**Kick-off: remote-controlled tracked utility robot**

Police, fire and site-security teams ask us for a tracked robot that carries kit into places where people shouldn't walk first. It has a payload deck, a pan-tilt camera head that can be raised, and a small trailer. We build it to order, one customer at a time, about 50 a year. It is a premium product: reliability and repair in the field count for more than price.

**Work**
- Carry 13.6 kg on the deck and 200 N in the trailer.
- Travel at 1.2 m/s on the level. Run 4 hours on a charge, mostly creeping and watching. Battery changed without tools.
- Climb stairs of 35° with 180 mm risers, deck loaded, trailer left behind.
- Clear 55 mm of rubble between the tracks.
- Drop the trailer by radio, or by hand if the power is gone.

**Size**
- Robot and trailer pass a 650 mm doorway. The robot alone is at most 1,150 mm long, to turn on landings, and 520 mm high with its cameras stowed.
- Robot and trailer weigh at most 42 kg, for two people to lift.

**Cameras**
- Customers specify a zoom camera (69 mm square, 111 mm long, 330 g) and a thermal camera (56 mm square, 102 mm long, 260 g).
- Raised, both lenses stand at least 550 mm above the floor, within 20 seconds. They pan 150° each way and tilt from 40° down to 80° up.

**Conditions**
- Rain, mud and dust.
- If it rolls over, load and stowed cameras must be shielded.
- If the radio link or the power fails, it stops by itself and stays put, on a slope too.

**Our shop**
We are a sheet-metal and machining shop with two fitters. At this volume there is money for one costly mould, and otherwise only for simple jigs and forms.

# The design

**What the stairs and turns ask of the drives**

I size at the mass limit: 42 kg less about 4 kg of trailer, plus 13.6 kg of payload, is 51.6 kg or 506 N. On 35° stairs the tracks must pull 506 × sin 35° = 290 N, or 145 N each. The belt's plies run at 87 mm radius, so each drive axle needs 12.6 N m before friction.

Turning on the spot is similar. With 610 mm of track on the ground and friction of 0.7, the resisting moment is 0.7 × 506 × 0.61 / 4 = 54 N m. Tracks 406 mm apart need 133 N each, or 11.6 N m at the axle.

Both are short efforts. I choose two 24 V, 100 W gearmotors of 300 rpm and 3.1 N m, each with a 2:1 second stage. That gives about 6 N m continuously and 19 N m at the driver's 16 A limit. The wheels turn at 150 rpm, which is 1.37 m/s. Larger motors would climb for longer, but they cost mass on every job. Instead the driver halts the robot on its brakes after each burst, until the motors have recovered, and a thermistor guards each winding.

**Fitting two long motors into a narrow hull**

The hull is 290 mm wide inside. Two 205 mm motors, brakes included, need 410 mm end to end across it, so they can't sit on their axles. They lie along the side walls, ahead of the rear axle, and turn the drive through 20- and 40-tooth bevel gears. The middle of the floor stays free for the mast, and the battery slides in between the front axles.

Each 15 mm axle of 303 stainless runs in two 6902 bearings behind a seal, with a third bearing in an outer side beam. A 5 mm keyway leaves a 12 mm core, where 19 N m gives 16 × 19,000 / (π × 12³) = 56 MPa. The beam's rear bearing seat is elongated by 6 mm, so the beam doesn't force the distance between the axles.

**A track that climbs and stays on**

A plain oval track with 171.5 mm wheels would meet a 180 mm riser almost at its top. I add a raised idler 188 mm ahead of the front axle and 130 mm above it. Its axis is 231 mm high, and the belt under it slopes at about 45°, so a stair edge meets a rising run.

The belt is rubber with two endless aramid plies that fix its length. Inner lugs engage eleven pockets in each hollow acetal wheel, so drive doesn't depend on friction. Eighteen small rollers a side carry the lower run, and guides at both ends of their carrier keep the lugs in line. The idler slides 22 mm back to fit the track and 15 mm ahead to take up stretch. A jack screw moves it.

The track takes the one costly mould: each robot needs two, and the lugs must suit our wheels.

**Raising cameras from a shallow hull**

A shorter lift would satisfy the height limits, but then the stowed cameras and their cage would stand close to 520 mm. I choose 240 mm, which keeps both low. Between the hull's floor and the stowed mast cap that leaves only 145 mm. Telescopic tubes that short, with 40 mm of overlap, gain 105 mm each. That means three moving stages, all with play, and a drive through them.

I use three spring-steel bands instead. They coil on spools inside the hull, and hooked teeth on their edges zip them into a triangular column. A threaded rotor inside the column runs in slots in the bands. At 100 rpm and 11 mm lead it lifts at 18 mm/s. The head weighs about 23 N, the three spool springs pull 3 × 0.4 / 0.033 = 36 N, and the cable reel pulls 5 N. That is 64 N at the bottom. At the top the springs are wound 1.2 turns further, which makes about 78 N, against 110 N rated. The worm gear holds the height without power.

Each band is 0.4 mm thick and heat-set to 66 mm radius, twice that of its spool. It is then bent equally when straight and when coiled: 190,000 × 0.2 / 66 = 576 MPa. The slots' ends see perhaps twice that, so they are oval. I estimate that the column bears 20 N m; both need testing. The stress also reverses with every lift, so the bands' fatigue life has to be worked out first. If it is too short, they must be thinner or their spools larger. With the mast more than 40 mm up, the electronics hold the robot to 0.3 m/s.

**Aiming the head**

Geared servos turn pan and tilt, each axis in two 6801 bearings. The cameras sit at the two ends of the tilt shaft, and weigh about 1.4 kg with their housings. Even with all of that 50 mm off balance they need 1.4 × 9.81 × 0.05 = 0.69 N m, against 1.6 N m rated. Pins in grooves stop pan at 170° each way, and tilt at 45° down and 90° up.

The head's cable runs up the middle of the column from a spring reel, so nothing hangs beside the column. Only the splitter in the lattice frame and the short loops into the cameras' backs are exposed.

**Deck and cage**

The deck is a 3 mm 5052 plate, raised above the lid so that a service cover fits under it. As a beam of 450 mm span and 292 mm width, it sees 133 × 450 / 4 / 438 = 34 MPa under full payload. Two latches and two screws release it.

The cage is 19 × 2 mm 6061 tube, with 13 mm braces at the front, welded. A folded sheet guard would shield as well, but it would block the view and the access to the straps. The tube's rails stand above the cameras when these are stowed level, and inside the width of the tracks. Welding may pull the feet out of place, so they have 8 mm holes for M5 fasteners, and shims fill the gap at the nose arms.

**Letting go of the trailer**

A sprung 10 mm pin holds the drawbar's eye, and a solenoid draws it. On a 20° slope, trailer and load pull (4 + 20.4) × 9.81 × sin 20° = 82 N. The pin rubs both in the eye and in the bracket, so at friction of 0.15 it needs 2 × 0.15 × 82 = 25 N, which is all that the solenoid gives. PTFE-lined bushes should bring that down. A knob on the pin does it by hand. Without power the hitch stays shut.

The pin, a fork and a swivel let the trailer pitch, yaw and roll. The tub's centre is 12 mm ahead of the axle, so an even load presses the drawbar down.

**Power and stopping**

A 25.6 V, 12.8 Ah lithium iron phosphate pack holds 328 Wh, which is 3.9 hours at an average of 84 W, 4 W of it to hold the brakes off. It slides through a front door with a turn latch onto a floating plug. The main switch works a contactor, whose break contacts short both track motors when it drops. Loss of the radio signal sets every channel to neutral.

Shorted motors still creep on a slope, so each motor has a spring-applied brake of 0.6 N m. Through the 15:1 gearhead and the bevel gears it holds 0.6 × 15 × 2 = 18 N m at the axle, against the 12.6 that the loaded robot asks on the stairs. The driver sets both brakes at every standstill, and they set by themselves when the power goes.

**How fifty a year are made**

The hull is laser-cut and folded 5052 sheet, welded. Axle housings, brackets and most of the head are milled or turned 6061. Wheels, rollers and guides are machined acetal, which needs no mould. The trailer's tub is vacuum-formed over a simple tool. Bevel gears, bearings, motors, latches and trailer wheels are bought.

**Assembly and repair**

The hull is welded and anodised first. The motors go in with their gear cases, then the axle housings from outside, the running gear and the tracks. The mast drive is built on the bench and lowered in, followed by the electronics, lid, cage, deck and head. Once the deck is off, the electronics are reached through the service cover with lid and mast in place.

**Check against the brief**

- Deck 13.6 kg: met by calculation, 34 MPa and about 100 at the edge of a hole, against a yield of 193. Trailer 200 N: to be tested.
- Speed: met, 1.37 m/s with the mast down.
- Four hours: missed. 3.9 hours falls short even with a new pack, and the 84 W is still to be measured. The pack must grow to 17 Ah, which gives 0.8 × 435 / 84 = 4.1 hours with a fifth lost. That adds about 1 kg and a third to its volume, so its bay and door must grow too, downward and to the left. How the rails, the plug, the hinge and the latch move with them has to be worked out.
- Battery change without tools: met.
- Stairs: to be tested. Torque suffices, but only in bursts of roughly 10 seconds. With the current cut back after that, the robot would run back, as 6 N m can't hold against 12.6. So the driver halts it and sets the brakes first. Long climbs and towing uphill go in stages, with rests of up to (16² − 5²) × 5 / 5² = 46 seconds, or longer once a winding has reached 100 °C, as it must first cool to 90.
- Clearance: met under the robot, 65 mm at the hull's screw heads. Under the trailer's screws it is 56 mm when empty, but not shown with its load, which may squash the tyres by more than the 1 mm to spare. That has to be calculated, and the screws shortened if need be. Wheels of 174 mm would leave only 38 mm there, so the trailer has 210 mm wheels and a drawbar bent to suit. They put all of it 18 mm higher, load included.
- Doorway: met, 568 mm over the trailer's wheel bolts.
- Length: met, 1,036 mm from the cage to the nose with the idlers right forward. Stowed height: met, 471 mm.
- Mass: met on paper. My own aim is 33.1 kg, but a tally of the pieces gives about 38.4 kg, and 39.3 kg with the larger pack; to be weighed.
- Lenses: met, 607 mm at the lower one when level and 554 mm with the zoom camera tilted right down, after 13 seconds. Pan and tilt: met. Both specified cameras fit their housings, with 1 mm of play.
- Trailer release: met by hand. By radio it is to be tested, since a pull on a slope may take all of the solenoid's force. If the bushes leave no margin, a stronger solenoid must go in. Dropped on a slope, the trailer would roll away: it needs a brake or chock, which isn't in the model yet.
- Stops by itself: met. Stays put on a slope: met by calculation, as the brakes hold 18 N m at each axle against 12.6 on the stairs.
- Roll-over: to be tested, and only with the mast down and the cameras level.
- Rain: to be tested. Water runs down the mast into the hull and leaves by two floor valves. The open tub would hold nearly 20 litres, as much as its rated load, so four 8 mm holes in the corners of its floor drain it.
- Mud and dust: not shown. They too can enter along the mast, so its collar needs a wiper, still to be designed.
- Price: not costed.

The model that follows still has the 12.8 Ah pack and its bay, and I won't release it until the larger pack is in.

design.py (build123d, millimetres) builds the pieces and their assembly, and ends with product, the parts list, where each made piece names the folder of its shop programs. Its other words: bodies: what moves as one, the first standing still; joins: how the copies of a body hold; joints: a tree, each at 0 in the pose drawn; stops: copies that meet at the end of a range; couples: gears, screws, belts and cables; rolls: how it runs on the floor; springs: their two ends; cables: drawn only; order: each copy with the way it comes from, and how far; show: about six seconds of the product at work; along: threaded on before the wire is fixed; carries: the load of its use; yearly: how many are made in a year; spec: the ratings, loads, sizes and flows of such a product; drives: what moves each axis; tools: tool points with their payload. Part 1 of 6:

FILE: design.py
"""Tracked tactical utility robot with tube cage, payload deck, ribbon mast, pan-tilt cameras and trailer."""

import math
from contextlib import contextmanager
from functools import cache
from itertools import groupby

from build123d import *

# +x is forward, x = 0 midway between the main axles. Sizes named _W are measured outward from the centre plane.

# ---- Threads
PITCH = {1.6: 0.35, 3: 0.5, 4: 0.7, 5: 0.8, 6: 1, 8: 1.25, 10: 1.5, 16: 1.5}
CLEAR = {1.6: 1.8, 3: 3.4, 4: 4.5, 5: 5.5, 6: 6.6, 8: 9, 10: 11}
SINK = 2.24  # head of an ISO 10642 screw, in diameters
BEARINGS = {"625": (5, 16, 5, 8.5), "6801": (12, 21, 5, 14.9), "6901": (12, 24, 6, 15.8), "6902": (15, 28, 7, 19.2)}  # bore, outside, width, inner ring
CLINCH = {4: (5.4, 7.9, 2), 5: (6.4, 8.7, 2)}  # self-clinching nuts: hole, body, height
SMA_D, SMA_PITCH, SMA_HOLE, SMA_HEX, SMA_BARREL, SMA_GRIP = 6.35, 0.706, 6.5, (8, 2), 11, 4.5  # SMA bulkhead jacks and plugs, 1/4-36
LEAD_IN, TIGHT, TIGHT_IN_ACETAL = 0.4, 0.01, 0.08
SEAT_6801, SEAT_6902 = (BEARINGS[name][1] - TIGHT for name in ("6801", "6902"))  # M7 seats in aluminium

# ---- Running gear
AXLE_X, WHEEL_R, IDLER_R = 304.8, 85.75, 46
BELT_T, CLEAT_H, TRACK_WIDTH, TRACK_W = 7, 8, 101.6, 203.2
AXLE_Z = WHEEL_R + BELT_T + CLEAT_H
NOSE = (188, 130)  # idler, from the front axle
CLEATS, CLEAT_SWEEP, CLEAT_BASE, CLEAT_TOP, FIRST_CLEAT = 28, 32, 13, 9, 39
LUGS, LUG_BASE, LUG_TOP, LUG_H, WINDOW = 42, (13, 21), (4, 12), 10.5, (20, 22)
CORD, PLY = 1.4, (36, 0.8)  # the plies lie so far under the inner face; width and thickness of each
LAP, LAP_AFTER_IDLER = (24, 0.8), 30  # the splice of the plies: length and height
WHEEL_HALF, WHEEL_WEB, WHEEL_INSIDE_R, POCKETS, POCKET = 30, 7, 76.5, 11, (20, 13)
WHEEL_HOLES, WHEEL_HOLE_D, WHEEL_HOLE_R, RIM_SCREW_R, HUB_SCREW_R = 6, 38, 56, 81, 29
KIDNEY_R, KIDNEY_WIDTH, KIDNEY_SPAN = 24.5, 11, 50
HUB_D, HUB_FLANGE_D, HUB_FLANGE_T = 24, 68, 6
IDLER_WIDTH, IDLER_GROOVE, IDLER_HOLE_D, IDLER_HOLE_R = 66, (26, 68), 16, 22.5
ROLLERS, ROLLER_PITCH, ROLLER_D, ROLLER_WIDTH, ROLLER_GAP = 9, 46, 36, 12, 1
ROLLER_Z = CLEAT_H + BELT_T + ROLLER_D / 2
CARRIER = (396, 50, 30, 3)  # length, width, height, wall
CARRIER_TOP = 56
LUG_GUIDE, LUG_GUIDE_FLARE, LUG_GUIDE_SCREWS = (58, 31, 35, 5.5), (10, 4), (-18, 18)  # length, width, height and wall; run and rise
HANGER_L, HANGER_T, HANGER_SPACER, HANGER_TOP, HANGER_FOOT_W = 203, 2, 20, 94, 193
HANGER_WALL_SCREWS, HANGER_FOOT_SCREWS = [(k * x, 87) for k in (-1, 1) for x in (43, 93)], [(k * 1.5 * ROLLER_PITCH, 187.5) for k in (-1, 1)]
BEAM_W, BEAM_T, BEAM_END_R, BEAM_MID, BEAM_POCKET_DEPTH, BEAM_MARGIN = 235, 8, 19, 31.5, 5.5, 6
BEAM_POCKETS, BEAM_HOLES, BEAM_HOLE_D, BEAM_FLOAT = ((8, 110), (160, 272)), (77, 229), 12.7, 6
SEAT_SCREWS = [(x, y) for x in (-8, 8) for y in (-15.4, 15.4)] + [(-21, 0), (21, 0)]
BRACKET_X, BRACKET_SIZE, BRACKET_HOLES, BRACKET_FLANGE, BRACKET_WEB = 132, 32, (22, 23), 8, 10
CARRIER_SCREWS = (-9, 9)
ARM_W, ARM_T, ARM_TIP_R, ARM_AXIS, ARM_TAPER, ARM_POCKET_DEPTH = 157, 9.5, 17, 28.7, 7, 4
ARM_ROOT = [(0, 73), (0, 42), (14, 28), (48, 9)]
ARM_POCKETS, ARM_SCREWS = ((34, 74), (79, 124), (129, 151)), [(12, 51), (37, 51), (37, 28)]
IDLER_BACK, IDLER_AHEAD, JACK_FACE, JACK_REACH = 22, 15, 26, 12  # the idler's travel along the arm; the flat under its jack screw, and the tip that bears it
ARM_PAD = [(4, 42), (4, 59), (44, 59), (44, 21), (30, 21)]  # 10 clear of the seams

# ---- Hull
HULL_X, HULL_W, HULL_Z, HULL_TOP = 362, 149, 67.7, 173.7  # 3 mm a side narrower than the gap between the tracks, for running room
PAN_T, PAN_BEND, SIDE_T, FRAME_T, HULL_CHAMFER, HULL_SHOULDER = 2.5, 4, 4, 4, 22, 143
FLOOR, INSIDE_W, FRAME_Z = HULL_Z + PAN_T, HULL_W - SIDE_T, HULL_TOP - FRAME_T
HATCH, LID, LID_T, GASKET_T, GASKET_GAP = (590, 248), (635, 292), 3, 1.5, 1
LID_Z = HULL_TOP + GASKET_GAP + LID_T
LID_SCREWS = [(101.6 * (k - 2.5), y) for k in range(6) for y in (-133.5, 133.5)] + [(x, 89 * k) for x in (-305, 305) for k in (-1, 0, 1)]
SERVICE_X, SERVICE, SERVICE_RIM, SERVICE_T = 115, (330, 216), 9, 2  # opening in the lid, under the deck
DOOR, DOOR_T, DOOR_Z, DOORWAY = (197, 90), 7, 122, (172, 76)
DOOR_FACE = HULL_X + GASKET_GAP + DOOR_T
HINGE_Y, HINGE_L, HINGE_K, HINGE_LEAF, HINGE_HOLES = 102, 56, 10, 3, (12, 36)
DOOR_LATCH_Y, DOOR_SWING, LATCH_SWING, DOOR_GASKET_WIDTH = -110, 90, 90, 4
TURN_LATCH_HOLES, STRIKE_HOLES, STRIKE_H, TONGUE = [(0, -14), (0, 14)], [(27.5, -14.5), (27.5, 14.5)], 4.2, (23, 12)
LATCH_HOLES, KEEPER_HOLES, LATCH_PIVOT = (9, 19), [(36, -5), (36, 5)], 10
JACK_AT, CLIP_AT = (-19, 101), (21, 105)
SWITCH_AT, WHIP_AT, BALL_AT, STUB_AT, ELBOW_AT = (-269, -16), (-284, -112), (-272, 40), (-325, -137), (128, 158)

# ---- Drive
MODULE, PINION_TEETH, GEAR_TEETH, GEAR_FACE = 1.25, 20, 40, 9  # straight bevel gears
MOTOR_D, MOTOR_L, MOTOR_BOSS, MOTOR_PCD, MOTOR_SHAFT = 52, 205, 28, 40, (10, 27)
MOTOR_W, MOTOR_X = 118, 46  # each motor lies along its side of the hull, with its flange so far ahead of the axle
GEAR_W, GEAR_BACK_W, GEAR_HUB_D, PINION_HUB, PINION_PIN = 127, 134, 23, (20, 26.5, 37), (4, 32)
CASE_BACK, CASE_HALF, CASE_WALL, CASE_FRONT, CASE_W, CASE_FLOOR_W, CASE_COVER_T = 27.5, 29.5, 3, 8, 97, 136.5, 1.5
WELD_ROOM = 5.5  # the case is rebated for the fillet between the hull's floor and side
PILOT_D, HOUSING_BOLTS, HOUSING_FLANGE, HOUSING_FLANGE_T = 36, (40, 34), (51, 45, 6), 5  # the hole lies 12 above that seam, and the flange 8
INNER_BEARING_W, OUTER_BEARING_W, SEAL = 141, 157, (17, 30, 7)
AXLE_D, JOURNAL_D = 15, 12
HUB_W = TRACK_W - WHEEL_HALF

# ---- Battery and electronics
BATTERY, BATTERY_FRONT, BATTERY_Z, RAIL = (210, 152, 72), 359, 86, (200, 12, 34)
RAIL_X, RAIL_SCREWS, STOP_SCREWS = 255, (-70, 70), (-56, 56)
RAIL_GROOVE, RAIL_TAPER, GROOVE_FLARE = (4.5, 8.4), (30, 10.5), (37, 5.5)  # depth and height; length and rise of each lead-in
BATTERY_BACK = BATTERY_FRONT - BATTERY[0]
BOX, BOX_X, BOX_T, BOX_BEND, BOX_POSTS, MOUNT_H = (140, 200, 40), 42, 2, 2, (116, 176), 15
BOX_Z = FLOOR + MOUNT_H
BOX_PORTS, BOX_PORT_D = (-78, -32, 32, 78), 16
BOARD, BOARD_AT, BOARD_HOLES = (100, 94), (0, 35), (92, 86)
BOARD_PLUGS = {"supply": (40, -31), "mast motor": (-42, -20), "mast sensor": (-42, -8), "mast encoder": (-42, 10), "head": (-30, 28), "solenoid": (-22, -41), "receiver": (-38, -33),
               "video": (-17, 43), "gauge": (32, -42), "driver": (-44, 20)}
DRIVER_AT, DRIVER_HOLES = (12, -42), (66, 44)
RECEIVER, RECEIVER_AT, SENDER, SENDER_AT = (47, 26, 15), (-44, -40), (60, 30, 14), (0, -40)
CONTACTOR_AT, FUSE_AT, FOOT_PITCH, FUSE_TERMINALS = (190, -118), (255, -118), 50, (-15, -5, 5, 15)

# ---- Cage
TUBE_D, TUBE_WALL, BRACE_D = 19, 2, 13
HOOP_Y, HOOP_Z, HOOP_BACK, HOOP_FRONT, HOOP_R = 130, 461, 18, 394, 75
SIDE_RAIL_Y, SIDE_RAIL_Z, SIDE_RAIL_BACK, SIDE_RAIL_TURN, SIDE_RAIL_END, SIDE_RAIL_R = 208, 419, -484, 55, 132, 48
CROSS_TUBE_X, DIAGONAL_X, DIAGONAL_Y = -378, -128, 22
BRACE_Z, BRACE_ROOT, BRACE_TIP = 201, (335, 37), (441, 152)
BRACE_PLATE, BRACE_SCREWS = (26, 48, 4), (-16, 16)
CAGE_HOLE_D, CAGE_WASHER, CAGE_SHIM = 8, (5.3, 15, 2), (5.3, 15, 1)  # the welded cage may be 1.5 off at each foot
FRONT_FOOT, FRONT_FOOT_SCREWS = (323, 360, 130), [(351, y) for y in (-20, 20)]
REAR_FOOT, REAR_FOOT_Y, REAR_FOOT_STUDS = (26, 66, 4), 131, (22, 40)

# ---- Deck
DECK_Z, DECK_T, DECK_BACK, DECK_FRONT, DECK_W, DECK_NOTCH = 212, 3, -128, 340, 146, (-106, 100)
DECK_SCREWS = [(329, -45), (329, 45)]
LATCH_AT, REST_SCREWS = (-136, 116), [(-131, 13), (-97, 13)]
TRAYS = {"Large tray": ((-5, -59), (76, 142, 24), 5), "Small tray": ((-12, 98), (55, 92, 26), 6)}  # place, size, wall
STOP_AT, STOP = (87, 47), (18, 78, 28)
SHOE_AT, SHOE = (68, -78), (30, 52, 10)
FENCE_AT, FENCE = (74, 139), (104, 11, 14)
STRAPS = {"Rear strap": (122, -132, -24), "Middle strap": (192, -24, 134), "Front strap": (267, -24, 134)}  # x, and y of its two loops
STRAP_WIDTH, STRAP_T, LOOP_PITCH, LOOP_H, LOOP_D = 30, 1.5, 54, 8, 4.5

# ---- Mast
MAST_X, MAST_FACES, APOTHEM, BAND_T, BAND_TOP, MAST_STROKE = -198, (-60, 60, 180), 14, 0.4, 455, 240
BAND_HALF, LEAD, SLOT = 13.5, 11, (14, 2)
SLOT_END = (1.4, 2.2)  # half axes of the oval that spreads the stress at each end of a slot
# The teeth are folded inward. As a band curls, they tilt, and their barbs swing behind those of the next band with 0.1 to 0.2 to spare;
# on the straight they catch by 0.65 a side. Nothing has to spring.
TOOTH_PITCH, TOOTH_FOLD, TOOTH_ANGLE, TOOTH_BEND, TOOTH_ROOT, TOOTH_ROOT_R = 3 * LEAD, 15.5, 35, 1.6, 7.5, 1.4
TOOTH = [(1.2, TOOTH_ROOT / 2), (2.6, 9.2), (4.4, 8.15), (5.8, 8.15), (5.8, 9), (6.4, 9), (7, 8.2)]  # from the fold, and half height: root, shoulder, neck, barb, tip
# Each band is heat-set to twice its spool's radius, so it is bent alike when straight and when coiled: 600 MPa, and 1,200 at the slots' ends.
# Its last turn never unwinds, and is set tighter than the spool. With the mast down it lies two deep
BAND_SET_R, TAIL_SET_R, SPOOL_OUT, SPOOL_Z, SPOOL_R, SPOOL_WRAP = 66, 29, 57.5, 121, 33, 200
TAB_BEND, TAB_L, SPOOL_GROOVE = 1.6, 4, (3.2, 7)  # the band's end hooks into its spool
ARBOR_D, ARBOR_FLAT, ARBOR_HEAD, ARBOR_WASHER, SPOOL_SPRING, SPRING_PEG = 8, 3, (12, 2), (4.3, 12, 1), (44, 13), (4, 16, 3)
GUIDE_Z, GUIDE_PLAY, GUIDE_TOP, GUIDE_BACK, GUIDE_PINS = 133, 0.1, 157.5, 32.5, [(20.5, 143), (28, 153)]  # the bands are straight from GUIDE_Z up
CORNER_R, FORMER_REACH, FORMER_SCREW_R = 20, 28, 17.5  # what stands inside the column keeps within CORNER_R at the seams
ROTOR_CORE, ROTOR_CREST, ROTOR_THREAD, THREAD_WIDTH, ROTOR_NECK_D, ROTOR_HOLLOW, CABLE_BORE = 27.8, 31, (140, 173), 1.6, 15, (20, 26), 7.8
TOOTH_Z = ROTOR_THREAD[0] + LEAD * 5 / 12  # the teeth's roots lie between the slots
BASE_Z, BASE_T, BASE_BOSS, BASE_LEGS = 95.2, 5, (25, 107), [(-31, -54), (-31, 54), (72, -32), (72, 32)]
BASE_TOP, BASE_HALF, COIL_WINDOW = BASE_Z + BASE_T, [(-108, 22), (-94, 37), (-76, 37), (6, 85), (71, 47), (112, 21)], (22, 93)
YOKE_INSIDE, YOKE_T, YOKE_TOP, YOKE_FOOT, YOKE_SCREWS = 46, 2, 162, (45, 74, 36), [(x, y) for x in (49.5, 69.5) for y in (-31, 31)]
CHAIN_PITCH, SPROCKET_TEETH, CHAIN_LINKS, CHAIN_Z = 6.35, 14, 36, 84.2
CHAIN_CENTRES = CHAIN_PITCH * (CHAIN_LINKS - SPROCKET_TEETH) / 2
WORM_HOLES = [(x, y) for x in (-13, 35) for y in (-15, 15)]
SENSOR_FACE, SENSOR_OUT, SENSOR_WINDOW = MAST_FACES[2], 99.5, 12
REEL_ANGLE, REEL_AT, REEL_SIZE, REEL_MOUTH, REEL_SOCKET = 7, (123, 30), (80, 20), (86, 4), 8
LINER_D, LINER_WALL, LINER_BEND, LINER_TOP = 6, 0.5, 16, 175
COLLAR_D, COLLAR_T, COLLAR_SCREW_R, COLLAR_BLOCK = 124, 10, 52, (13, 24, 9)
COLLAR_PLAY, COLLAR_HOLE_D, COLLAR_SEAT, COLLAR_WASHER = 0.1, 6, (14.2, 3.8), (4.3, 12, 1.6)

# ---- Head
PAN_RANGE, TILT_RANGE = 170, (-45, 90)
PAN_STOP, TILT_STOP, STOP_PLAY = (4, 22, 180), (3, 15, 180), 0.5  # each stop pin: diameter, and the radius and angle at which it stands
PLUG_D, PLUG_L, SOCKET_SIZE, JUNCTION, JUNCTION_NOSE = 7.4, 17, 5, (30, 20, 7), 21  # the socket stands out under the mast cap's spigot
CAP_T, SPIGOT_H, BAND_SCREW_Z, CLAMP_WIDTH, CLAMP_T = 4, 16, 447, 24, 3
BLOCK_X, BLOCK_W, BLOCK_TOP, BLOCK_WALL, BLOCK_CEILING = (-28, 50), 35, 498, 3, 488.5
BLOCK_Z = BAND_TOP + CAP_T
BLOCK_SCREWS = [(x, y) for x in (BLOCK_X[0] + 4.2, BLOCK_X[1] - 4.2) for y in (4.2 - BLOCK_W, BLOCK_W - 4.2)]
SERVO_TEETH, PAN_TEETH, TILT_TEETH, HEAD_FACE = 18, 46, 36, 6  # module 1
PAN_SERVO_ANGLE = 10.8
PINION_RELIEF = (22, 0.5)  # running room under the pan pinion
PAN_SERVO_AT = tuple((SERVO_TEETH + PAN_TEETH) / 2 * f(math.radians(PAN_SERVO_ANGLE)) for f in (math.cos, math.sin))
SERVO, SERVO_AXIS, SERVO_UP, SERVO_EAR_T, SERVO_SPLINE = (40.4, 20, 36.7), 10.1, 10, 2.5, (5.9, 11.6, 15.4)
SERVO_HOLES = [(x, y) for x in (-34.85, 14.65) for y in (-5, 5)]
GUARD_R, GUARD_H, GUARD_SCREWS = 27, 11, [(14, -27.5), (21, 25)]
TURNTABLE_Z, TURNTABLE_R, SPINDLE_SCREW_R, PAN_POSE = 510, 27, 9, -6
FRAME_FOOT, TILT_BASE_X, TILT_BASE_H, TILT_WALL, CHEEK_Y, CHEEK_T = 516, (-74, 25), 30, 7, (-19, 23), 6
TILT_X, TILT_Z, CHEEK_R = 10, 604, 22
TILT_SERVO_Z = TILT_Z - (SERVO_TEETH + TILT_TEETH) / 2
CHEEK_SCREWS = [(x, FRAME_FOOT + z) for x in (TILT_BASE_X[0] + 3.5, TILT_BASE_X[1] - 3.5) for z in (3.5, TILT_BASE_H - 3.5)]
HOOD_SCREWS = [(-26, 553), (27, 553), (-21, 596)]
FLANGE_D, FLANGE_SCREW_R = 36, 13.5
ZOOM_X, ZOOM_Y, ZOOM_SIZE, ZOOM_WALL, LENS_UP, LENS_D = (-66, 96), -68, 76, 3, 5, 46
PANE_T, PANE_SCREW_R = 1.5, (ZOOM_SIZE - ZOOM_WALL) / 2
LENS_RING, CAMERA_PLAY = (58, 2.5), 1  # each camera is screwed into a corner of its tube, and is so much smaller than the bore
ZOOM_SIDE_SCREWS, ZOOM_TOP_SCREWS = [(11, 0), (-15, -24), (37, -26)], [(38, -6), (34, 16), (54, 5)]
THERMAL_X, THERMAL_Y, THERMAL_Z, THERMAL_SIZE, THERMAL_WALL = (-40, 49), 71.5, 607, 63, 3
THERMAL_SCREW_X, THERMAL_PLATE_T, THERMAL_PLATE_STEP = (-29, 35), 2, 4.5

# ---- Hitch and trailer
HITCH, LINK_L, LINK_T = (-368, 22, 162), 32, 10.4
HITCH_PIN_D, HITCH_STROKE, HITCH_GAP, HITCH_STUDS = 10, 18, 11, [(y, z) for y in (-12, 58) for z in (105, 129)]
HITCH_BUSH, EYE_R, CHEEK_FLARE = (HITCH_PIN_D, 12, 10), 11, (6, 3)
CRADLE_T, CRADLE_TAIL, CRADLE_SCREW_Z = 10, 6.5, (112, 126)
TRAILER_YAW, HITCH_PITCH, HITCH_LIFT, HITCH_YAW, HITCH_ROLL = 3.4, (0, 74), 40, (-57, 60), (-72, 70)
DRAWBAR_D, DRAWBAR_WALL, DRAWBAR_R, DRAWBAR_RISE = 22, 2, 125, 36
TRAILER_AXLE, TYRE_R, TYRE_WIDTH, TRAILER_TUBE, LUG_W, LUG_T = -632, 105, 48, 25, 222, 6
TUB_X, TUB_Z, TUB_RIM, TUB_FOOT, TUB_H, TUB_T, TUB_RIBS = -620, 96, (498, 430), (446, 378), 125, 3.4, (14, 12)
TUB_BOLTS = [(TRAILER_AXLE, y) for y in (-130, 0, 130)] + [(-440, 0)]
TUB_DRAINS = (370, 300)
STAY_T, STAY_WIDTH = 3, 22


# ======== Modelling helpers

FOOT = (Align.CENTER, Align.CENTER, Align.MIN)
HEAD = (Align.CENTER, Align.CENTER, Align.MAX)


def polar(r, degrees):
    return r * math.cos(math.radians(degrees)), r * math.sin(math.radians(degrees))


def grid(size):
    return [(x * size[0] / 2, y * size[1] / 2) for x in (-1, 1) for y in (-1, 1)]


def facing(at, way):
    """A place whose +z points along way."""
    return Plane(at, z_dir=way).location


def bore(d, depth):
    Cylinder(d / 2, depth, align=HEAD, mode=Mode.SUBTRACT)


def core_hole(d):
    return round(d - PITCH[d], 1 if d > 2 else 2)


def tapped(d, depth):
    """A blind thread, with its core hole three pitches deeper."""
    bore(d, depth)
    bore(core_hole(d), depth + 3 * PITCH[d])


def sunk(d, depth):
    """Clearance hole and countersink for an ISO 10642 screw."""
    bore(CLEAR[d], depth)
    Cone(CLEAR[d] / 2, SINK * d / 2, (SINK * d - CLEAR[d]) / 2, align=HEAD, mode=Mode.SUBTRACT)


def filleted(points, radii):
    """The edges of an open polyline whose inner corners have these radii."""
    points, edges = [Vector(p) for p in points], []
    here = points[0]
    for a, b, c, r in zip(points, points[1:], points[2:], radii):
        u, v = (a - b).normalized(), (c - b).normalized()
        half = math.radians(u.get_angle(v)) / 2
        start, end = b + u * (r / math.tan(half)), b + v * (r / math.tan(half))
        edges += [Edge.make_line(here, start), Edge.make_three_point_arc(start, b + (u + v).normalized() * (r / math.sin(half) - r), end)]
        here = end
    return [*edges, Edge.make_line(here, points[-1])]


def beside(points, gap):
    """A flat polyline, moved to its left by gap."""
    points = [Vector(p) for p in points]
    lefts = [Vector(0, 0, 1).cross(b - a).normalized() for a, b in zip(points, points[1:])]
    return [p + (m + n) * (gap / (1 + m.dot(n))) for p, m, n in zip(points, [lefts[0], *lefts], [*lefts, lefts[-1]])]


def folded(points, t, r):
    """The section of a sheet of thickness t along this centre line, with inner bend radius r."""
    spots = [Vector(p) for p in points]
    turns = [math.copysign(1, (b - a).cross(c - b).Z) for a, b, c in zip(spots, spots[1:], spots[2:])]
    left, right = beside(points, t / 2), beside(points, -t / 2)
    edges = filleted(left, [r + t * (k < 0) for k in turns]) + filleted(right, [r + t * (k > 0) for k in turns])
    return Face(Wire([*edges, Edge.make_line(left[0], right[0]), Edge.make_line(left[-1], right[-1])]))


def stepped(start, outside, inside=(), broken=LEAD_IN):
    """Half section (r, z) of a turned piece from z = start: outside and inside are steps (diameter, up to z).
    Outer corners are chamfered, but not the edges of grooves and of steps too small for it."""
    def run(steps):
        ends = [start, *(z for _, z in steps)]
        return [(d / 2, z) for (d, _), a, b in zip(steps, ends, ends[1:]) for z in (a, b)]
    corners = run(outside) + run(inside or [(0, outside[-1][1])])[::-1]
    corners = [p for p, q in zip(corners, corners[1:] + corners[:1]) if p != q]
    section = []
    for a, b, c in zip(corners[-1:] + corners, corners, corners[1:] + corners[:1]):
        convex = (b[0] - a[0]) * (c[1] - b[1]) - (b[1] - a[1]) * (c[0] - b[0]) > 0
        if convex and b[0] > 0 and min(math.dist(a, b), math.dist(b, c)) > 2.4 * broken > 0:
            section += [tuple(b[i] + (p[i] - b[i]) * broken / math.dist(p, b) for i in (0, 1)) for p in (a, c)]
        else:
            section.append(b)
    return section


def half_section(points):
    with BuildSketch(Plane.XZ) as sketch:
        Polygon(*points, align=None)
    return sketch.sketch


def turned(points):
    with BuildPart() as piece:
        revolve(half_section(points), Axis.Z)
    return piece.part


def outline(points, r=0):
    """A flat face with these corners, rounded to r."""
    face = Face(Wire.make_polygon(points))
    face = face if face.normal_at().Z > 0 else -face
    return face.fillet_2d(r, face.vertices()) if r else face


def wrapped(circles):
    """The face inside a band drawn round circles (x, y, r), which are listed anticlockwise."""
    tangents = []
    for (x0, y0, r0), (x1, y1, r1) in zip(circles, circles[1:] + circles[:1]):
        tangents.append(math.degrees(math.atan2(y1 - y0, x1 - x0) - math.acos((r0 - r1) / math.hypot(x1 - x0, y1 - y0))))
    on = lambda c, angle: Vector(c[0], c[1]) + Vector(polar(c[2], angle))
    edges = []
    for c, after, a, b in zip(circles, circles[1:] + circles[:1], tangents[-1:] + tangents, tangents):
        edges += [Edge.make_three_point_arc(on(c, a), on(c, a + (b - a) % 360 / 2), on(c, b)), Edge.make_line(on(c, b), on(after, b))]
    return Face(Wire(edges))


BACKLASH = 0.06  # of the module, on each wheel


def flank(module, count, tip):
    """Radii along a 20 degree involute tooth, and half the angle that it spans at a radius."""
    pitch = module * count / 2
    base, root = pitch * math.cos(math.radians(20)), pitch - 1.25 * module
    involute = lambda r: math.tan(math.acos(min(base / r, 1))) - math.acos(min(base / r, 1))
    return [root + (pitch + tip - root) * k / 5 for k in range(6)], lambda r: math.degrees((math.pi / 2 - BACKLASH) / count + involute(pitch) - involute(r))


def teeth(module, count):
    """A spur wheel with a tooth on +x."""
    radii, half = flank(module, count, module)
    root, tip = radii[0], radii[-1]
    edges = []
    for k in range(count):
        at, step = 360 * k / count, 360 / count
        up, down = ([polar(r, at + way * half(r)) for r in radii] for way in (-1, 1))
        edges += [Edge.make_spline([Vector(p) for p in up]), Edge.make_three_point_arc(up[-1], polar(tip, at), down[-1]), Edge.make_spline([Vector(p) for p in down[::-1]]),
                  Edge.make_three_point_arc(down[0], polar(root, at + step / 2), polar(root, at + step - half(root)))]
    return Face(Wire(edges))


def tube(points, radius, d, wall=0):
    """A tube or rod bent through these corners."""
    path = Wire(filleted(points, [radius] * len(points)))
    with BuildPart() as bent:
        with BuildSketch(Plane(path @ 0, z_dir=path % 0)):
            Circle(d / 2)
            if wall:
                Circle(d / 2 - wall, mode=Mode.SUBTRACT)
        sweep(path=path)
    return bent.part


KEYS = {5: (3, 2.3)}  # DIN 6885: depth in the shaft and in the hub


def key_seat(size, length, d, z):
    """Mills a keyway on +x of a shaft along z."""
    extrude(Plane((d / 2 - KEYS[size][0], 0, z), x_dir=(0, 0, 1), z_dir=(1, 0, 0)) * slot_face(length, size), amount=size, mode=Mode.SUBTRACT)


def slot_face(length, width):
    with BuildSketch() as sketch:
        SlotOverall(length, width)
    return sketch.sketch


def stop_groove(pin, first, last):
    """The face of the groove in which a stop pin swings between two turns."""
    d, r, angle = pin
    short = math.degrees(STOP_PLAY / r)
    with BuildSketch() as groove:
        SlotArc(Edge.make_three_point_arc(*[polar(r, angle + turn) for turn in (first + short, (first + last) / 2, last - short)]), d + 2 * STOP_PLAY)
    return groove.sketch


def key_way(size, d):
    """Broaches a keyway on +x of a bore along z."""
    Box(d / 2 + KEYS[size][1], size, 400, align=(Align.MIN, Align.CENTER, Align.CENTER), mode=Mode.SUBTRACT)


# ======== Hull: a welded tub of 5052 sheet. Its outer seams are ground flush.

SLOPE = math.sqrt(0.5)
PAN_END_Z = FRAME_Z - SLOPE * PAN_T / 2
PAN_X, PAN_Z = HULL_X - PAN_T / 2, HULL_Z + PAN_T / 2
PAN_LINE = [(PAN_X, FRAME_Z), (PAN_X, PAN_Z), (HULL_CHAMFER - PAN_X, PAN_Z), (-PAN_X, PAN_Z + HULL_CHAMFER), (-PAN_X, HULL_SHOULDER), (PAN_END_Z - HULL_SHOULDER - PAN_X, PAN_END_Z)]
SHOULDER_WAY = Vector(-SLOPE, 0, SLOPE)
HOUSING_SCREWS = grid(HOUSING_BOLTS)
GAUGE_AT, GAUGE_LEAD, GAUGE_SCREWS = (-60, 104), -22, (-32, 32)
DRAINS = [(MAST_X - 17, -22), (-325, 0)]  # for the rain that runs down the mast


def shoulder(y):
    """A place on the outside of the hull's upper rear slope, with +x up the slope."""
    middle = Vector(-PAN_X, y, HULL_SHOULDER) + Vector(SLOPE, 0, SLOPE) * 20 + SHOULDER_WAY * (PAN_T / 2)
    return Plane(middle, x_dir=(SLOPE, 0, SLOPE), z_dir=SHOULDER_WAY).location


def front(y, z, x=HULL_X):
    """A place on the front wall, with +x across the robot."""
    return Plane((x, y, z), x_dir=(0, 1, 0), z_dir=(1, 0, 0)).location


def rear(y, z):
    """A place on the rear wall, with +x up."""
    return Plane((-HULL_X, y, z), x_dir=(0, 0, 1), z_dir=(-1, 0, 0)).location


REEL = Pos(MAST_X, 0, FLOOR) * Rot(0, 0, REEL_ANGLE)
REEL_SCREWS = [(REEL_AT[0] + k, REEL_AT[1]) for k in (-22, 22)]
MAST_LEG_SPOTS = [(MAST_X + x, y) for x, y in BASE_LEGS]
RAIL_Y = BATTERY[1] / 2 + 0.5 + RAIL[1] / 2
RAIL_SPOTS = [(RAIL_X + x, s * (RAIL_Y + 1)) for x in RAIL_SCREWS for s in (-1, 1)]
STOP_X = BATTERY_BACK - 9
MOUNT_SPOTS = [(BOX_X + x, y) for x, y in grid(BOX_POSTS)]
FOOT_SPOTS = [(x + k * FOOT_PITCH / 2, y) for x, y in (CONTACTOR_AT, FUSE_AT) for k in (-1, 1)]
FLOOR_SCREWS = MAST_LEG_SPOTS + RAIL_SPOTS + [(STOP_X, y) for y in STOP_SCREWS] + MOUNT_SPOTS + FOOT_SPOTS
HINGE_SPOTS = [(HINGE_Y + HINGE_HOLES[0], DOOR_Z + k * HINGE_HOLES[1] / 2) for k in (-1, 1)]
FOOT_STUDS = [s * (REAR_FOOT_Y - k) for s in (-1, 1) for k in REAR_FOOT_STUDS]
HITCH_LEAD_AT, HITCH_LEAD_D = (-100, 128), 3


@cache
def make_hull_pan():
    with BuildPart() as pan:
        extrude(Plane.XZ * folded(PAN_LINE, PAN_T, PAN_BEND), amount=HULL_W, both=True)
        with BuildSketch(Plane(front(0, DOOR_Z))):
            RectangleRounded(*DOORWAY, 4)
        extrude(amount=-PAN_T, mode=Mode.SUBTRACT)
        with Locations(*[Pos(x, y, FLOOR) for x, y in FLOOR_SCREWS], *[REEL * Pos(*spot) for spot in REEL_SCREWS]):
            bore(CLEAR[4], PAN_T)
        with Locations(*[front(*p) for p in HINGE_SPOTS]):
            bore(CLEAR[4], PAN_T)
        with Locations(*[front(DOOR_LATCH_Y + y, DOOR_Z + z) for y, z in TURN_LATCH_HOLES], *[rear(*GAUGE_AT) * Pos(0, y) for y in GAUGE_SCREWS]):
            bore(CLEAR[3], PAN_T)
        with Locations(rear(*GAUGE_AT) * Pos(0, GAUGE_LEAD)):
            bore(CLEAR[6], PAN_T)
        with Locations(front(*ELBOW_AT)):
            bore(SMA_HOLE, PAN_T)
        with Locations(*[shoulder(y) for y in FOOT_STUDS], *[rear(*spot) for spot in HITCH_STUDS]):  # clinch studs
            bore(5, PAN_T)
        with Locations(rear(*HITCH_LEAD_AT), *[Pos(x, y, FLOOR) for x, y in DRAINS]):
            bore(8, PAN_T)
    return pan.part


@cache
def make_hull_side():
    """Drawn in x and z of the robot; the same plate serves both sides."""
    inside = beside(PAN_LINE, -PAN_T / 2)
    inside[-1] += Vector(1, 1) * (FRAME_Z - inside[-1].Y)
    with BuildPart() as side:
        with BuildSketch():
            add(Face(Wire([*filleted(inside, [PAN_BEND] * 4), Edge.make_line(inside[-1], inside[0])])))
        extrude(amount=SIDE_T, dir=(0, 0, 1))
        top = Pos(0, 0, SIDE_T)
        with Locations(*[top * Pos(x, AXLE_Z) for x in (-AXLE_X, AXLE_X)]):
            bore(PILOT_D + 0.2, SIDE_T)
        with Locations(*[top * Pos(k * AXLE_X + x, AXLE_Z + z) for k in (-1, 1) for x, z in HOUSING_SCREWS], top * Pos(*CLIP_AT),
                       *[top * Pos(k * BRACKET_X + x, AXLE_Z + z) for k in (-1, 1) for x, z in grid(BRACKET_HOLES)]):
            bore(CLEAR[5], SIDE_T)
        with Locations(*[top * Pos(AXLE_X + x, AXLE_Z + z) for x, z in ARM_SCREWS]):
            bore(CLEAR[6], SIDE_T)
        with Locations(*[top * Pos(*spot) for spot in HANGER_WALL_SCREWS]):
            bore(CLINCH[4][0], SIDE_T)
        with Locations(top * Pos(*JACK_AT)):
            bore(8, SIDE_T)
    return side.part


DRIVE_CAMERA_AT, DRIVE_CAMERA_SCREWS = (351, 106), [(-18, -8), (-18, 8)]


@cache
def make_hull_frame():
    back = PAN_LINE[-1][0] - 2
    with BuildPart() as frame:
        with BuildSketch():
            with Locations(((back + HULL_X) / 2, 0)):
                Rectangle(HULL_X - back, 2 * HULL_W)
            RectangleRounded(*HATCH, 10, mode=Mode.SUBTRACT)
        extrude(amount=FRAME_T)
        for d, spots in ((4, LID_SCREWS + [(DRIVE_CAMERA_AT[0] + x, DRIVE_CAMERA_AT[1] + y) for x, y in DRIVE_CAMERA_SCREWS]), (CLINCH[5][0], FRONT_FOOT_SCREWS),
                         (SMA_HOLE, [STUB_AT]), (8, [DRIVE_CAMERA_AT])):
            with Locations(*[(x, y, FRAME_T) for x, y in spots]):
                bore(d, FRAME_T)
    return frame.part


COLLAR_SCREWS = [polar(COLLAR_SCREW_R, a) for a in MAST_FACES]
REST_SPOTS = [(x, s * (LATCH_AT[1] - y)) for x, y in REST_SCREWS for s in (-1, 1)]
MAST_HOLE_D, SHIM_D = 56, 8
SERVICE_PITCH = (SERVICE[0] + 2 * SERVICE_RIM) / 3
SERVICE_SCREWS = [(SERVICE_PITCH * (k - 1.5), s * (SERVICE[1] / 2 + SERVICE_RIM)) for k in range(4) for s in (-1, 1)] + [(SERVICE_PITCH * k, 0) for k in (-1.5, 1.5)]
LID_NUTS = [(MAST_X + x, y) for x, y in COLLAR_SCREWS] + [(SERVICE_X + x, y) for x, y in SERVICE_SCREWS]


@cache
def make_lid():
    with BuildPart() as lid:
        with BuildSketch():
            RectangleRounded(*LID, 12)
            with Locations((SERVICE_X, 0)):
                RectangleRounded(*SERVICE, 10, mode=Mode.SUBTRACT)
        extrude(amount=-LID_T)
        with Locations(*LID_SCREWS):
            sunk(4, LID_T)
        for d, spots in ((MAST_HOLE_D, [(MAST_X, 0)]), (CLINCH[4][0], LID_NUTS), (CLEAR[4], REST_SPOTS), (SMA_HOLE, [WHIP_AT, BALL_AT]), (12.2, [SWITCH_AT])):
            with Locations(*spots):
                bore(d, LID_T)
    return lid.part


@cache
def make_service_cover():
    """The electronics box and the fuses are reached under it, with the lid and the mast in place."""
    with BuildPart() as cover:
        with BuildSketch():
            RectangleRounded(*[size + 4 * SERVICE_RIM for size in SERVICE], SERVICE_RIM)
            with Locations(*SERVICE_SCREWS):
                Circle(CLEAR[4] / 2, mode=Mode.SUBTRACT)
        extrude(amount=SERVICE_T)
    return cover.part


def gasket(outside, inside, screws):
    """Foam between two outlines. A shim round each screw stops it at two thirds of its thickness."""
    with BuildPart() as foam:
        with BuildSketch():
            add(outside)
            add(inside, mode=Mode.SUBTRACT)
            with Locations(*screws):
                Circle(SHIM_D / 2 + 0.1, mode=Mode.SUBTRACT)
        extrude(amount=GASKET_T)
    return foam.part


@cache
def make_lid_gasket():
    return gasket(RectangleRounded(LID[0] - 2, LID[1] - 2, 11), RectangleRounded(*HATCH, 10), LID_SCREWS)


@cache
def make_service_gasket():
    return gasket(RectangleRounded(*[size + 4 * SERVICE_RIM for size in SERVICE], SERVICE_RIM), RectangleRounded(*SERVICE, 10), SERVICE_SCREWS)


@cache
def make_collar_gasket():
    return gasket(Circle(COLLAR_D / 2 - 1), Circle(MAST_HOLE_D / 2), COLLAR_SCREWS)


@cache
def make_door():
    with BuildPart() as door:
        with BuildSketch():
            RectangleRounded(*DOOR, 7)
        extrude(amount=-DOOR_T)
        chamfer(door.edges().group_by(Axis.Z)[-1], 2)
        with BuildSketch(Plane.XY.offset(-DOOR_T)):
            with Locations((-52, 0), (52, 0)):
                RectangleRounded(56, DOORWAY[1] - 6, 7)
        extrude(amount=4.5, mode=Mode.SUBTRACT)
        with Locations(*[(HINGE_Y - HINGE_HOLES[0], z - DOOR_Z) for _, z in HINGE_SPOTS]):
            bore(4, DOOR_T)
        with Locations(*[(DOOR_LATCH_Y + x, y) for x, y in STRIKE_HOLES]):
            bore(3, DOOR_T)
    return door.part


@cache
def make_door_gasket():
    with BuildPart() as gasket:
        with BuildSketch():
            RectangleRounded(*[size + 2 * DOOR_GASKET_WIDTH for size in DOORWAY], 4 + DOOR_GASKET_WIDTH)
            RectangleRounded(*DOORWAY, 4, mode=Mode.SUBTRACT)
        extrude(amount=GASKET_T)
    return gasket.part


def door_pad(size, d, holes):
    with BuildPart() as pad:
        with BuildSketch():
            RectangleRounded(*size, 2)
        extrude(amount=HULL_X - DOOR_FACE)
        with Locations(*holes):
            bore(CLEAR[d], DOOR_FACE - HULL_X)
    return pad.part


@cache
def make_hinge_pad():
    return door_pad((14, HINGE_L), 4, [(0, z - DOOR_Z) for _, z in HINGE_SPOTS])


@cache
def make_latch_pad():
    return door_pad((18, 36), 3, TURN_LATCH_HOLES)


def grooved_rail():
    """The groove, on -y, takes a rib of the battery's case. Its mouths are flared."""
    end, (depth, height), (run, rise) = RAIL[0] / 2, RAIL_GROOVE, GROOVE_FLARE
    edge = [(-end, height / 2 + rise), (run - end, height / 2), (end - run, height / 2), (end, height / 2 + rise)]
    with BuildPart() as rail:
        Box(*RAIL, align=FOOT)
        with BuildSketch(Plane.XZ.offset(RAIL[1] / 2)):
            with Locations((0, BATTERY_Z + 6 - FLOOR)):
                Polygon(*[(x, -z) for x, z in edge], *edge[::-1], align=None)
        extrude(amount=-depth, mode=Mode.SUBTRACT)
    return rail.part


@cache
def make_battery_rail():
    """Both ends lead the battery in from anywhere in the doorway, so one piece serves both sides."""
    end, side, (run, rise) = RAIL[0] / 2, RAIL[1] / 2, RAIL_TAPER
    with BuildPart() as rail:
        add(grooved_rail())
        with BuildSketch():
            Polygon((-end, side), (-end, rise - side), (run - end, -side), (end - run, -side), (end, rise - side), (end, side), align=None)
        extrude(amount=RAIL[2], mode=Mode.INTERSECT)
        with Locations(*[facing((x, 1, 0), (0, 0, -1)) for x in RAIL_SCREWS]):
            tapped(4, 11)
    return rail.part


PLUG_Z, PLUG_SCREWS = BATTERY_Z + 16, (-24, 24)


@cache
def make_battery_stop():
    with BuildPart() as stop:
        Box(10, 132, 48, align=FOOT)
        with BuildSketch(Plane.YZ):
            with Locations((0, PLUG_Z - FLOOR)):
                RectangleRounded(37, 17, 3.5)
        extrude(amount=5, both=True, mode=Mode.SUBTRACT)
        with Locations(*[facing((-5, y, PLUG_Z - FLOOR), (-1, 0, 0)) for y in PLUG_SCREWS]):
            bore(3, 10)
        with Locations(*[facing((0, y, 0), (0, 0, -1)) for y in STOP_SCREWS]):
            tapped(4, 10)
    return stop.part


@cache
def make_battery_pad():
    with BuildPart() as pad:
        with BuildSketch():
            RectangleRounded(40, 28, 3)
        extrude(amount=5)
    return pad.part


BOX_LINE = [(k * (BOX[0] - BOX_T) / 2, z) for k, z in ((-1, BOX_T + BOX[2] - 0.3), (-1, BOX_T / 2), (1, BOX_T / 2), (1, BOX_T + BOX[2] - 0.3))]
COVER_LINE = [(k * (BOX[1] + BOX_T + 5) / 2, z) for k, z in ((-1, -BOX[2] - BOX_T), (-1, BOX_T / 2), (1, BOX_T / 2), (1, -BOX[2] - BOX_T))]
BOARD_SPOTS = [(BOARD_AT[0] + x, BOARD_AT[1] + y) for x, y in grid(BOARD_HOLES)]
DRIVER_SPOTS = [(DRIVER_AT[0] + x, DRIVER_AT[1] + y) for x, y in grid(DRIVER_HOLES)]
PORT_Z = 24


@cache
def make_box_tray():
    with BuildPart() as tray:
        extrude(Plane.XZ * folded(BOX_LINE, BOX_T, BOX_BEND), amount=BOX[1] / 2, both=True)
        for d, spots in ((4, grid(BOX_POSTS)), (3, BOARD_SPOTS + DRIVER_SPOTS)):
            with Locations(*[(x, y, BOX_T) for x, y in spots]):
                bore(CLEAR[d], BOX_T)
        with Locations(*[facing((k * BOX[0] / 2, y, PORT_Z), (k, 0, 0)) for k in (-1, 1) for y in BOX_PORTS]):
            bore(BOX_PORT_D, BOX_T)
    return tray.part


@cache
def make_box_cover():
    with BuildPart() as cover:
        extrude(Plane.YZ * folded(COVER_LINE, BOX_T, BOX_BEND), amount=BOX[0] / 2, both=True)
        with Locations(*[(x, y, BOX_T) for x, y in grid(BOX_POSTS)]):
            bore(CLEAR[4], BOX_T)
        with BuildSketch(), GridLocations(96, 12, 2, 13):  # vents
            SlotOverall(26, 5)
        extrude(amount=BOX_T, mode=Mode.SUBTRACT)
    return cover.part


@cache
def make_power_board():
    with BuildPart() as board:
        with BuildSketch():
            Rectangle(*BOARD)
            with Locations(*grid(BOARD_HOLES)):
                Circle(1.6, mode=Mode.SUBTRACT)
        extrude(amount=1.6)
    return board.part


# ======== Track drive. These pieces are drawn along z, which is the distance outward from the centre plane.

MOTOR_SCREWS = [polar(MOTOR_PCD / 2, 45 + 90 * k) for k in range(4)]
MOTOR_SEAT = Plane((MOTOR_X, 0, MOTOR_W), x_dir=(0, 0, 1), z_dir=(1, 0, 0)).location
CASE_COVER_SCREWS = [(MOTOR_X - CASE_FRONT / 2, y) for y in (-23, 23)]


@cache
def make_gear_case():
    """A channel with the motor on its front wall, on +x. The axle housing's pilot centres it."""
    front_half, length = (Align.MAX, Align.CENTER, Align.MIN), MOTOR_X + CASE_BACK
    with BuildPart() as case:
        with Locations((MOTOR_X, 0, CASE_W)):
            Box(length, 2 * CASE_HALF, INSIDE_W - CASE_W, align=front_half)
        with BuildSketch(Plane.XY.offset(CASE_W)):
            with Locations((MOTOR_X - CASE_FRONT, 0)):
                RectangleRounded(2 * length, 2 * (CASE_HALF - CASE_WALL), 6.5, align=front_half[:2])
        extrude(amount=CASE_FLOOR_W - CASE_W, mode=Mode.SUBTRACT)
        with Locations((0, 0, CASE_FLOOR_W)):  # the gear's hub slides in along this groove
            Box(length, GEAR_HUB_D + 1, INNER_BEARING_W + 0.5 - CASE_FLOOR_W, align=front_half, mode=Mode.SUBTRACT)
        with Locations(*[(MOTOR_X, k * CASE_HALF, INSIDE_W - WELD_ROOM) for k in (-1, 1)]):
            Box(length, 2 * WELD_ROOM, WELD_ROOM, align=front_half, mode=Mode.SUBTRACT)
        with Locations((0, 0, INSIDE_W)):
            bore(PILOT_D + 0.05, INSIDE_W - CASE_FLOOR_W)
            with Locations(*HOUSING_SCREWS):
                bore(5, INSIDE_W - CASE_FLOOR_W)
        with Locations(MOTOR_SEAT):
            bore(MOTOR_BOSS + 0.05, CASE_FRONT)
            with Locations(*MOTOR_SCREWS):
                bore(CLEAR[4], CASE_FRONT)
        with Locations(*[facing((x, y, CASE_W), (0, 0, -1)) for x, y in CASE_COVER_SCREWS]):
            tapped(3, 8)
    return case.part


CASE_COVER_BACK = (-CASE_BACK - 1.5 * CASE_COVER_T, CASE_W - CASE_COVER_T / 2)
CASE_COVER_LINE = [(CASE_COVER_BACK[0], INSIDE_W - WELD_ROOM), CASE_COVER_BACK, (MOTOR_X - 0.3, CASE_COVER_BACK[1])]


@cache
def make_gear_cover():
    with BuildPart() as cover:
        extrude(Plane.XZ * folded(CASE_COVER_LINE, CASE_COVER_T, CASE_COVER_T), amount=CASE_HALF, both=True)
        with Locations(*[(x, y, CASE_W) for x, y in CASE_COVER_SCREWS]):
            bore(CLEAR[3], CASE_COVER_T)
    return cover.part


SEAL_W = OUTER_BEARING_W + BEARINGS["6902"][2]
FLANGE_W, HOUSING_END = HULL_W + HOUSING_FLANGE_T, SEAL_W + SEAL[2] + 0.5
HOUSING_BLANK_D = 66

HOUSING_SECTION = stepped(INNER_BEARING_W, [(PILOT_D, HULL_W), (HOUSING_BLANK_D, FLANGE_W), (PILOT_D, HOUSING_END)],
                          [(SEAT_6902, INNER_BEARING_W + 7), (25, OUTER_BEARING_W), (SEAT_6902, SEAL_W), (SEAL[1], HOUSING_END)])


@cache
def make_axle_housing():
    with BuildPart() as housing:
        revolve(half_section(HOUSING_SECTION), Axis.Z)
        with BuildSketch(Plane.XY.offset(HULL_W)):
            Circle(HOUSING_BLANK_D)
            RectangleRounded(*HOUSING_FLANGE, mode=Mode.SUBTRACT)
        extrude(amount=HOUSING_FLANGE_T, mode=Mode.SUBTRACT)
        with Locations(*[(x, y, FLANGE_W) for x, y in HOUSING_SCREWS]):
            bore(CLEAR[5], HOUSING_FLANGE_T)
    return housing.part


HUB_END = TRACK_W + WHEEL_HALF
BEAM_FACE = BEAM_W + BEAM_T
BEAM_BEARING_W = BEAM_FACE - BEARINGS["6901"][2]
WHEEL_KEY, GEAR_KEY = (5, 25, TRACK_W), (5, 12, GEAR_W + 7)  # size, length, middle


def axle_section(clip_face):
    """An axle whose inner circlip (DIN 471, 15 x 1) bears at clip_face."""
    return stepped(clip_face - 3, [(AXLE_D, clip_face - 1.1), (14.3, clip_face), (AXLE_D, SEAL_W), (SEAL[0], HUB_W), (AXLE_D, HUB_END), (14.3, HUB_END + 1.1),
                                   (AXLE_D, BEAM_BEARING_W), (JOURNAL_D, BEAM_FACE - 0.2)])


def axle(clip_face, keys):
    with BuildPart() as shaft:
        revolve(half_section(axle_section(clip_face)), Axis.Z)
        for size, length, middle in keys:
            key_seat(size, length, AXLE_D, middle)
        with Locations((0, 0, BEAM_FACE - 0.2)):
            tapped(5, 11)
    return shaft.part


@cache
def make_drive_axle():
    return axle(GEAR_W, (WHEEL_KEY, GEAR_KEY))


@cache
def make_front_axle():
    return axle(INNER_BEARING_W, (WHEEL_KEY,))


AXLE_CAP_H = 6.5
AXLE_CAP_SECTION = stepped(0, [(15.5, 2.5), (22, AXLE_CAP_H)], [(CLEAR[5], AXLE_CAP_H)])


@cache
def make_axle_cap():
    with BuildPart() as cap:
        revolve(half_section(AXLE_CAP_SECTION), Axis.Z)
        with Locations((0, 0, AXLE_CAP_H)), PolarLocations(7.5, 3):  # for a pin spanner
            bore(2.5, 2.5)
    return cap.part


# ======== Wheels and track

HUB_FACE = WHEEL_HALF - WHEEL_WEB
HUB_SECTION = stepped(-WHEEL_HALF, [(HUB_D - 0.05, HUB_FACE - HUB_FLANGE_T), (HUB_FLANGE_D, HUB_FACE), (HUB_D - 0.05, WHEEL_HALF)], [(AXLE_D + 0.03, WHEEL_HALF)])
HUB_SCREWS = [polar(HUB_SCREW_R, 120 * k) for k in range(3)]
RIM_SCREWS = [polar(RIM_SCREW_R, 360 * (k + 0.5) / POCKETS) for k in range(POCKETS)]
RIM_HEAD = 3.5


@cache
def make_wheel_hub():
    with BuildPart() as hub:
        revolve(half_section(HUB_SECTION), Axis.Z)
        key_way(5, AXLE_D)
        with Locations(*[(x, y, HUB_FACE) for x, y in HUB_SCREWS]):
            bore(5, HUB_FLANGE_T)
    return hub.part


def wheel_web():
    with BuildSketch() as web:
        Circle(WHEEL_R)
        Circle(HUB_D / 2, mode=Mode.SUBTRACT)
        with PolarLocations(WHEEL_HOLE_R, WHEEL_HOLES):
            Circle(WHEEL_HOLE_D / 2, mode=Mode.SUBTRACT)
        for k in range(3):
            SlotArc(Edge.make_three_point_arc(*[polar(KIDNEY_R, 60 + 120 * k + j * KIDNEY_SPAN / 2) for j in (-1, 0, 1)]), KIDNEY_WIDTH, mode=Mode.SUBTRACT)
    return web.sketch


def wheel_rim(notch, mode):
    """The rim between its notches, or what stands in them."""
    with BuildSketch() as rim:
        Circle(WHEEL_R)
        Circle(WHEEL_INSIDE_R, mode=Mode.SUBTRACT)
        with PolarLocations(RIM_SCREW_R, POCKETS):
            notches = Rectangle(20, notch, mode=Mode.PRIVATE)
        add(notches, mode=mode)
    return rim.sketch


@cache
def make_wheel_drum():
    """The inner disc and the rim, whose notches are the pockets for the track's lugs."""
    with BuildPart() as drum:
        extrude(Pos(0, 0, -WHEEL_HALF) * wheel_web(), amount=WHEEL_WEB)
        with BuildSketch(Plane.XY.offset(-HUB_FACE)):
            Circle(WHEEL_R)
            Circle(WHEEL_INSIDE_R, mode=Mode.SUBTRACT)
        extrude(amount=HUB_FACE - POCKET[1])
        extrude(Pos(0, 0, -POCKET[1]) * wheel_rim(POCKET[0], Mode.SUBTRACT), amount=HUB_FACE + POCKET[1])
        with Locations(*[(x, y, HUB_FACE) for x, y in RIM_SCREWS]):
            tapped(3, 10)
    return drum.part


@cache
def make_wheel_disc():
    """Its dogs close the outer ends of the drum's notches, and drive it."""
    with BuildPart() as disc:
        extrude(Pos(0, 0, HUB_FACE) * wheel_web(), amount=WHEEL_WEB)
        extrude(Pos(0, 0, POCKET[1]) * wheel_rim(POCKET[0] - 0.2, Mode.INTERSECT), amount=HUB_FACE - POCKET[1])
        with Locations(*[(x, y, WHEEL_HALF) for x, y in RIM_SCREWS]):
            bore(CLEAR[3], WHEEL_WEB)
            bore(6, RIM_HEAD)
        with Locations(*[(x, y, WHEEL_HALF) for x, y in HUB_SCREWS]):
            sunk(5, WHEEL_WEB)
    return disc.part


TRACK_WHEELS = [(-AXLE_X, AXLE_Z, WHEEL_R), (AXLE_X + NOSE[0], AXLE_Z + NOSE[1], IDLER_R), (AXLE_X, AXLE_Z, WHEEL_R)]  # in the order that the top run travels


def track_runs():
    """Straights and arcs of the cord line: (length, wheel, outward angle at the start, whether it is an arc)."""
    pairs = list(zip(TRACK_WHEELS, TRACK_WHEELS[1:] + TRACK_WHEELS[:1]))
    angles = [math.atan2(b[1] - a[1], b[0] - a[0]) + math.acos((a[2] - b[2]) / math.dist(a[:2], b[:2])) for a, b in pairs]
    runs = []
    for (a, b), angle, after in zip(pairs, angles, angles[1:] + angles[:1]):
        runs += [(math.sqrt(math.dist(a[:2], b[:2]) ** 2 - (a[2] - b[2]) ** 2), a, angle, False), ((angle - after) % math.tau * (b[2] + CORD), b, angle, True)]
    return runs


TRACK_LENGTH = sum(run[0] for run in track_runs())
CLEAT_SPOTS = [FIRST_CLEAT + CLEAT_SWEEP / 2 + k * TRACK_LENGTH / CLEATS for k in range(CLEATS)]
WINDOW_SPOTS = [FIRST_CLEAT + CLEAT_SWEEP - 4 + k * TRACK_LENGTH / LUGS for k in range(LUGS)]
LUG_SPOTS = [s + TRACK_LENGTH / LUGS / 2 for s in WINDOW_SPOTS]
LAP_SPOT = sum(run[0] for run in track_runs()[:2]) + LAP_AFTER_IDLER


def on_track(s):
    """The plane of the track's inner face, s along it: +x the way it travels, +z outward."""
    s %= TRACK_LENGTH
    for length, (x, y, r), angle, arc in track_runs():
        if s <= length:
            angle -= arc * s / (r + CORD)
            out, ahead = Vector(math.cos(angle), math.sin(angle)), Vector(math.sin(angle), -math.cos(angle))
            return Plane(Vector(x, y) + out * r + ahead * (0 if arc else s), x_dir=ahead, z_dir=out)
        s -= length


def track_loop(out, width=TRACK_WIDTH):
    """All that lies inside the track's inner face moved out by so much."""
    return Solid.extrude(Pos(0, 0, -width / 2) * wrapped([(x, y, r + out) for x, y, r in TRACK_WHEELS[::-1]]), (0, 0, width))


def cleat_blank():
    chevron = lambda w, z: Wire.make_polygon([(side * w / 2 + CLEAT_SWEEP * (0.5 - abs(k)), k * TRACK_WIDTH / 2, z) for side in (1, -1) for k in (-side, 0, side)])
    flare = (CLEAT_BASE - CLEAT_TOP) / CLEAT_H
    return Solid.make_loft([chevron(CLEAT_BASE + flare * BELT_T, 0), chevron(CLEAT_TOP - flare, BELT_T + CLEAT_H + 1)], ruled=True)


def lug_blank():
    with BuildPart() as lug:
        for size, z in ((LUG_BASE, 1), (LUG_TOP, -LUG_H)):
            with BuildSketch(Plane.XY.offset(z)):
                Rectangle(*size)
        loft(ruled=True)
    return lug.part


def window_blank():
    with BuildPart() as window:
        with BuildSketch(Plane.XY.offset(-3)):
            RectangleRounded(*WINDOW, 2.5)
        extrude(amount=BELT_T + CLEAT_H + 4)
    return window.part


PLY_SPOTS = [Pos(0, 0, k * (TRACK_WIDTH - PLY[0]) / 2) for k in (-1, 1)]


@cache
def make_track_cord():
    """An endless ply, on either side of the windows. It fixes the track's length."""
    with BuildPart() as cord:
        add(track_loop(CORD + PLY[1] / 2, PLY[0]))
        add(track_loop(CORD - PLY[1] / 2, PLY[0]), mode=Mode.SUBTRACT)
    return cord.part


@cache
def make_track():
    """Drawn in x and z of the robot, as it lies on its wheels. It is moulded endless, so its chevrons are evenly spaced"""
    with BuildPart() as track:
        add([on_track(s) * cleat_blank() for s in CLEAT_SPOTS])
        add(track_loop(BELT_T))
        add(track_loop(BELT_T + CLEAT_H, 2 * TRACK_WIDTH), mode=Mode.INTERSECT)
        add(track_loop(0, 2 * TRACK_WIDTH), mode=Mode.SUBTRACT)
        add([on_track(s) * lug_blank() for s in LUG_SPOTS])
        with Locations(on_track(LAP_SPOT).location):
            Box(LAP[0], TRACK_WIDTH, 2 * LAP[1])
        add([on_track(s) * window_blank() for s in WINDOW_SPOTS], mode=Mode.SUBTRACT)
        add([at * make_track_cord() for at in PLY_SPOTS], mode=Mode.SUBTRACT)
    return track.part


IDLER_SEAT, IDLER_BORE = IDLER_WIDTH / 2 - BEARINGS["6901"][2], BEARINGS["6901"][1] - TIGHT_IN_ACETAL
IDLER_SECTION = stepped(-IDLER_WIDTH / 2, [(2 * IDLER_R, -IDLER_GROOVE[0] / 2), (IDLER_GROOVE[1], IDLER_GROOVE[0] / 2), (2 * IDLER_R, IDLER_WIDTH / 2)],
                        [(IDLER_BORE, -IDLER_SEAT), (20, IDLER_SEAT), (IDLER_BORE, IDLER_WIDTH / 2)])


@cache
def make_idler():
    with BuildPart() as idler:
        revolve(half_section(IDLER_SECTION), Axis.Z)
        with Locations((0, 0, IDLER_WIDTH / 2)):
            with PolarLocations(IDLER_HOLE_R, 3, 30):
                bore(IDLER_HOLE_D, IDLER_WIDTH)
            with PolarLocations(IDLER_HOLE_R, 3, 90):
                bore(6.5, 16)
    return idler.part


ARM_FACE, JACK_W, COLLAR_SIZE, COLLAR_SLOT = ARM_W + ARM_T, ARM_W + ARM_T / 2, (30, 9), (2.2, 2)
IDLER_SHOULDER = (15.5, 1)  # on the axle and on its collar: each meets a bearing's inner ring alone
IDLER_AXLE_SPAN, IDLER_THREAD = (ARM_W - COLLAR_SIZE[1] + 0.4, TRACK_W + IDLER_WIDTH / 2 + 0.4), (10, ARM_W - 1.6)
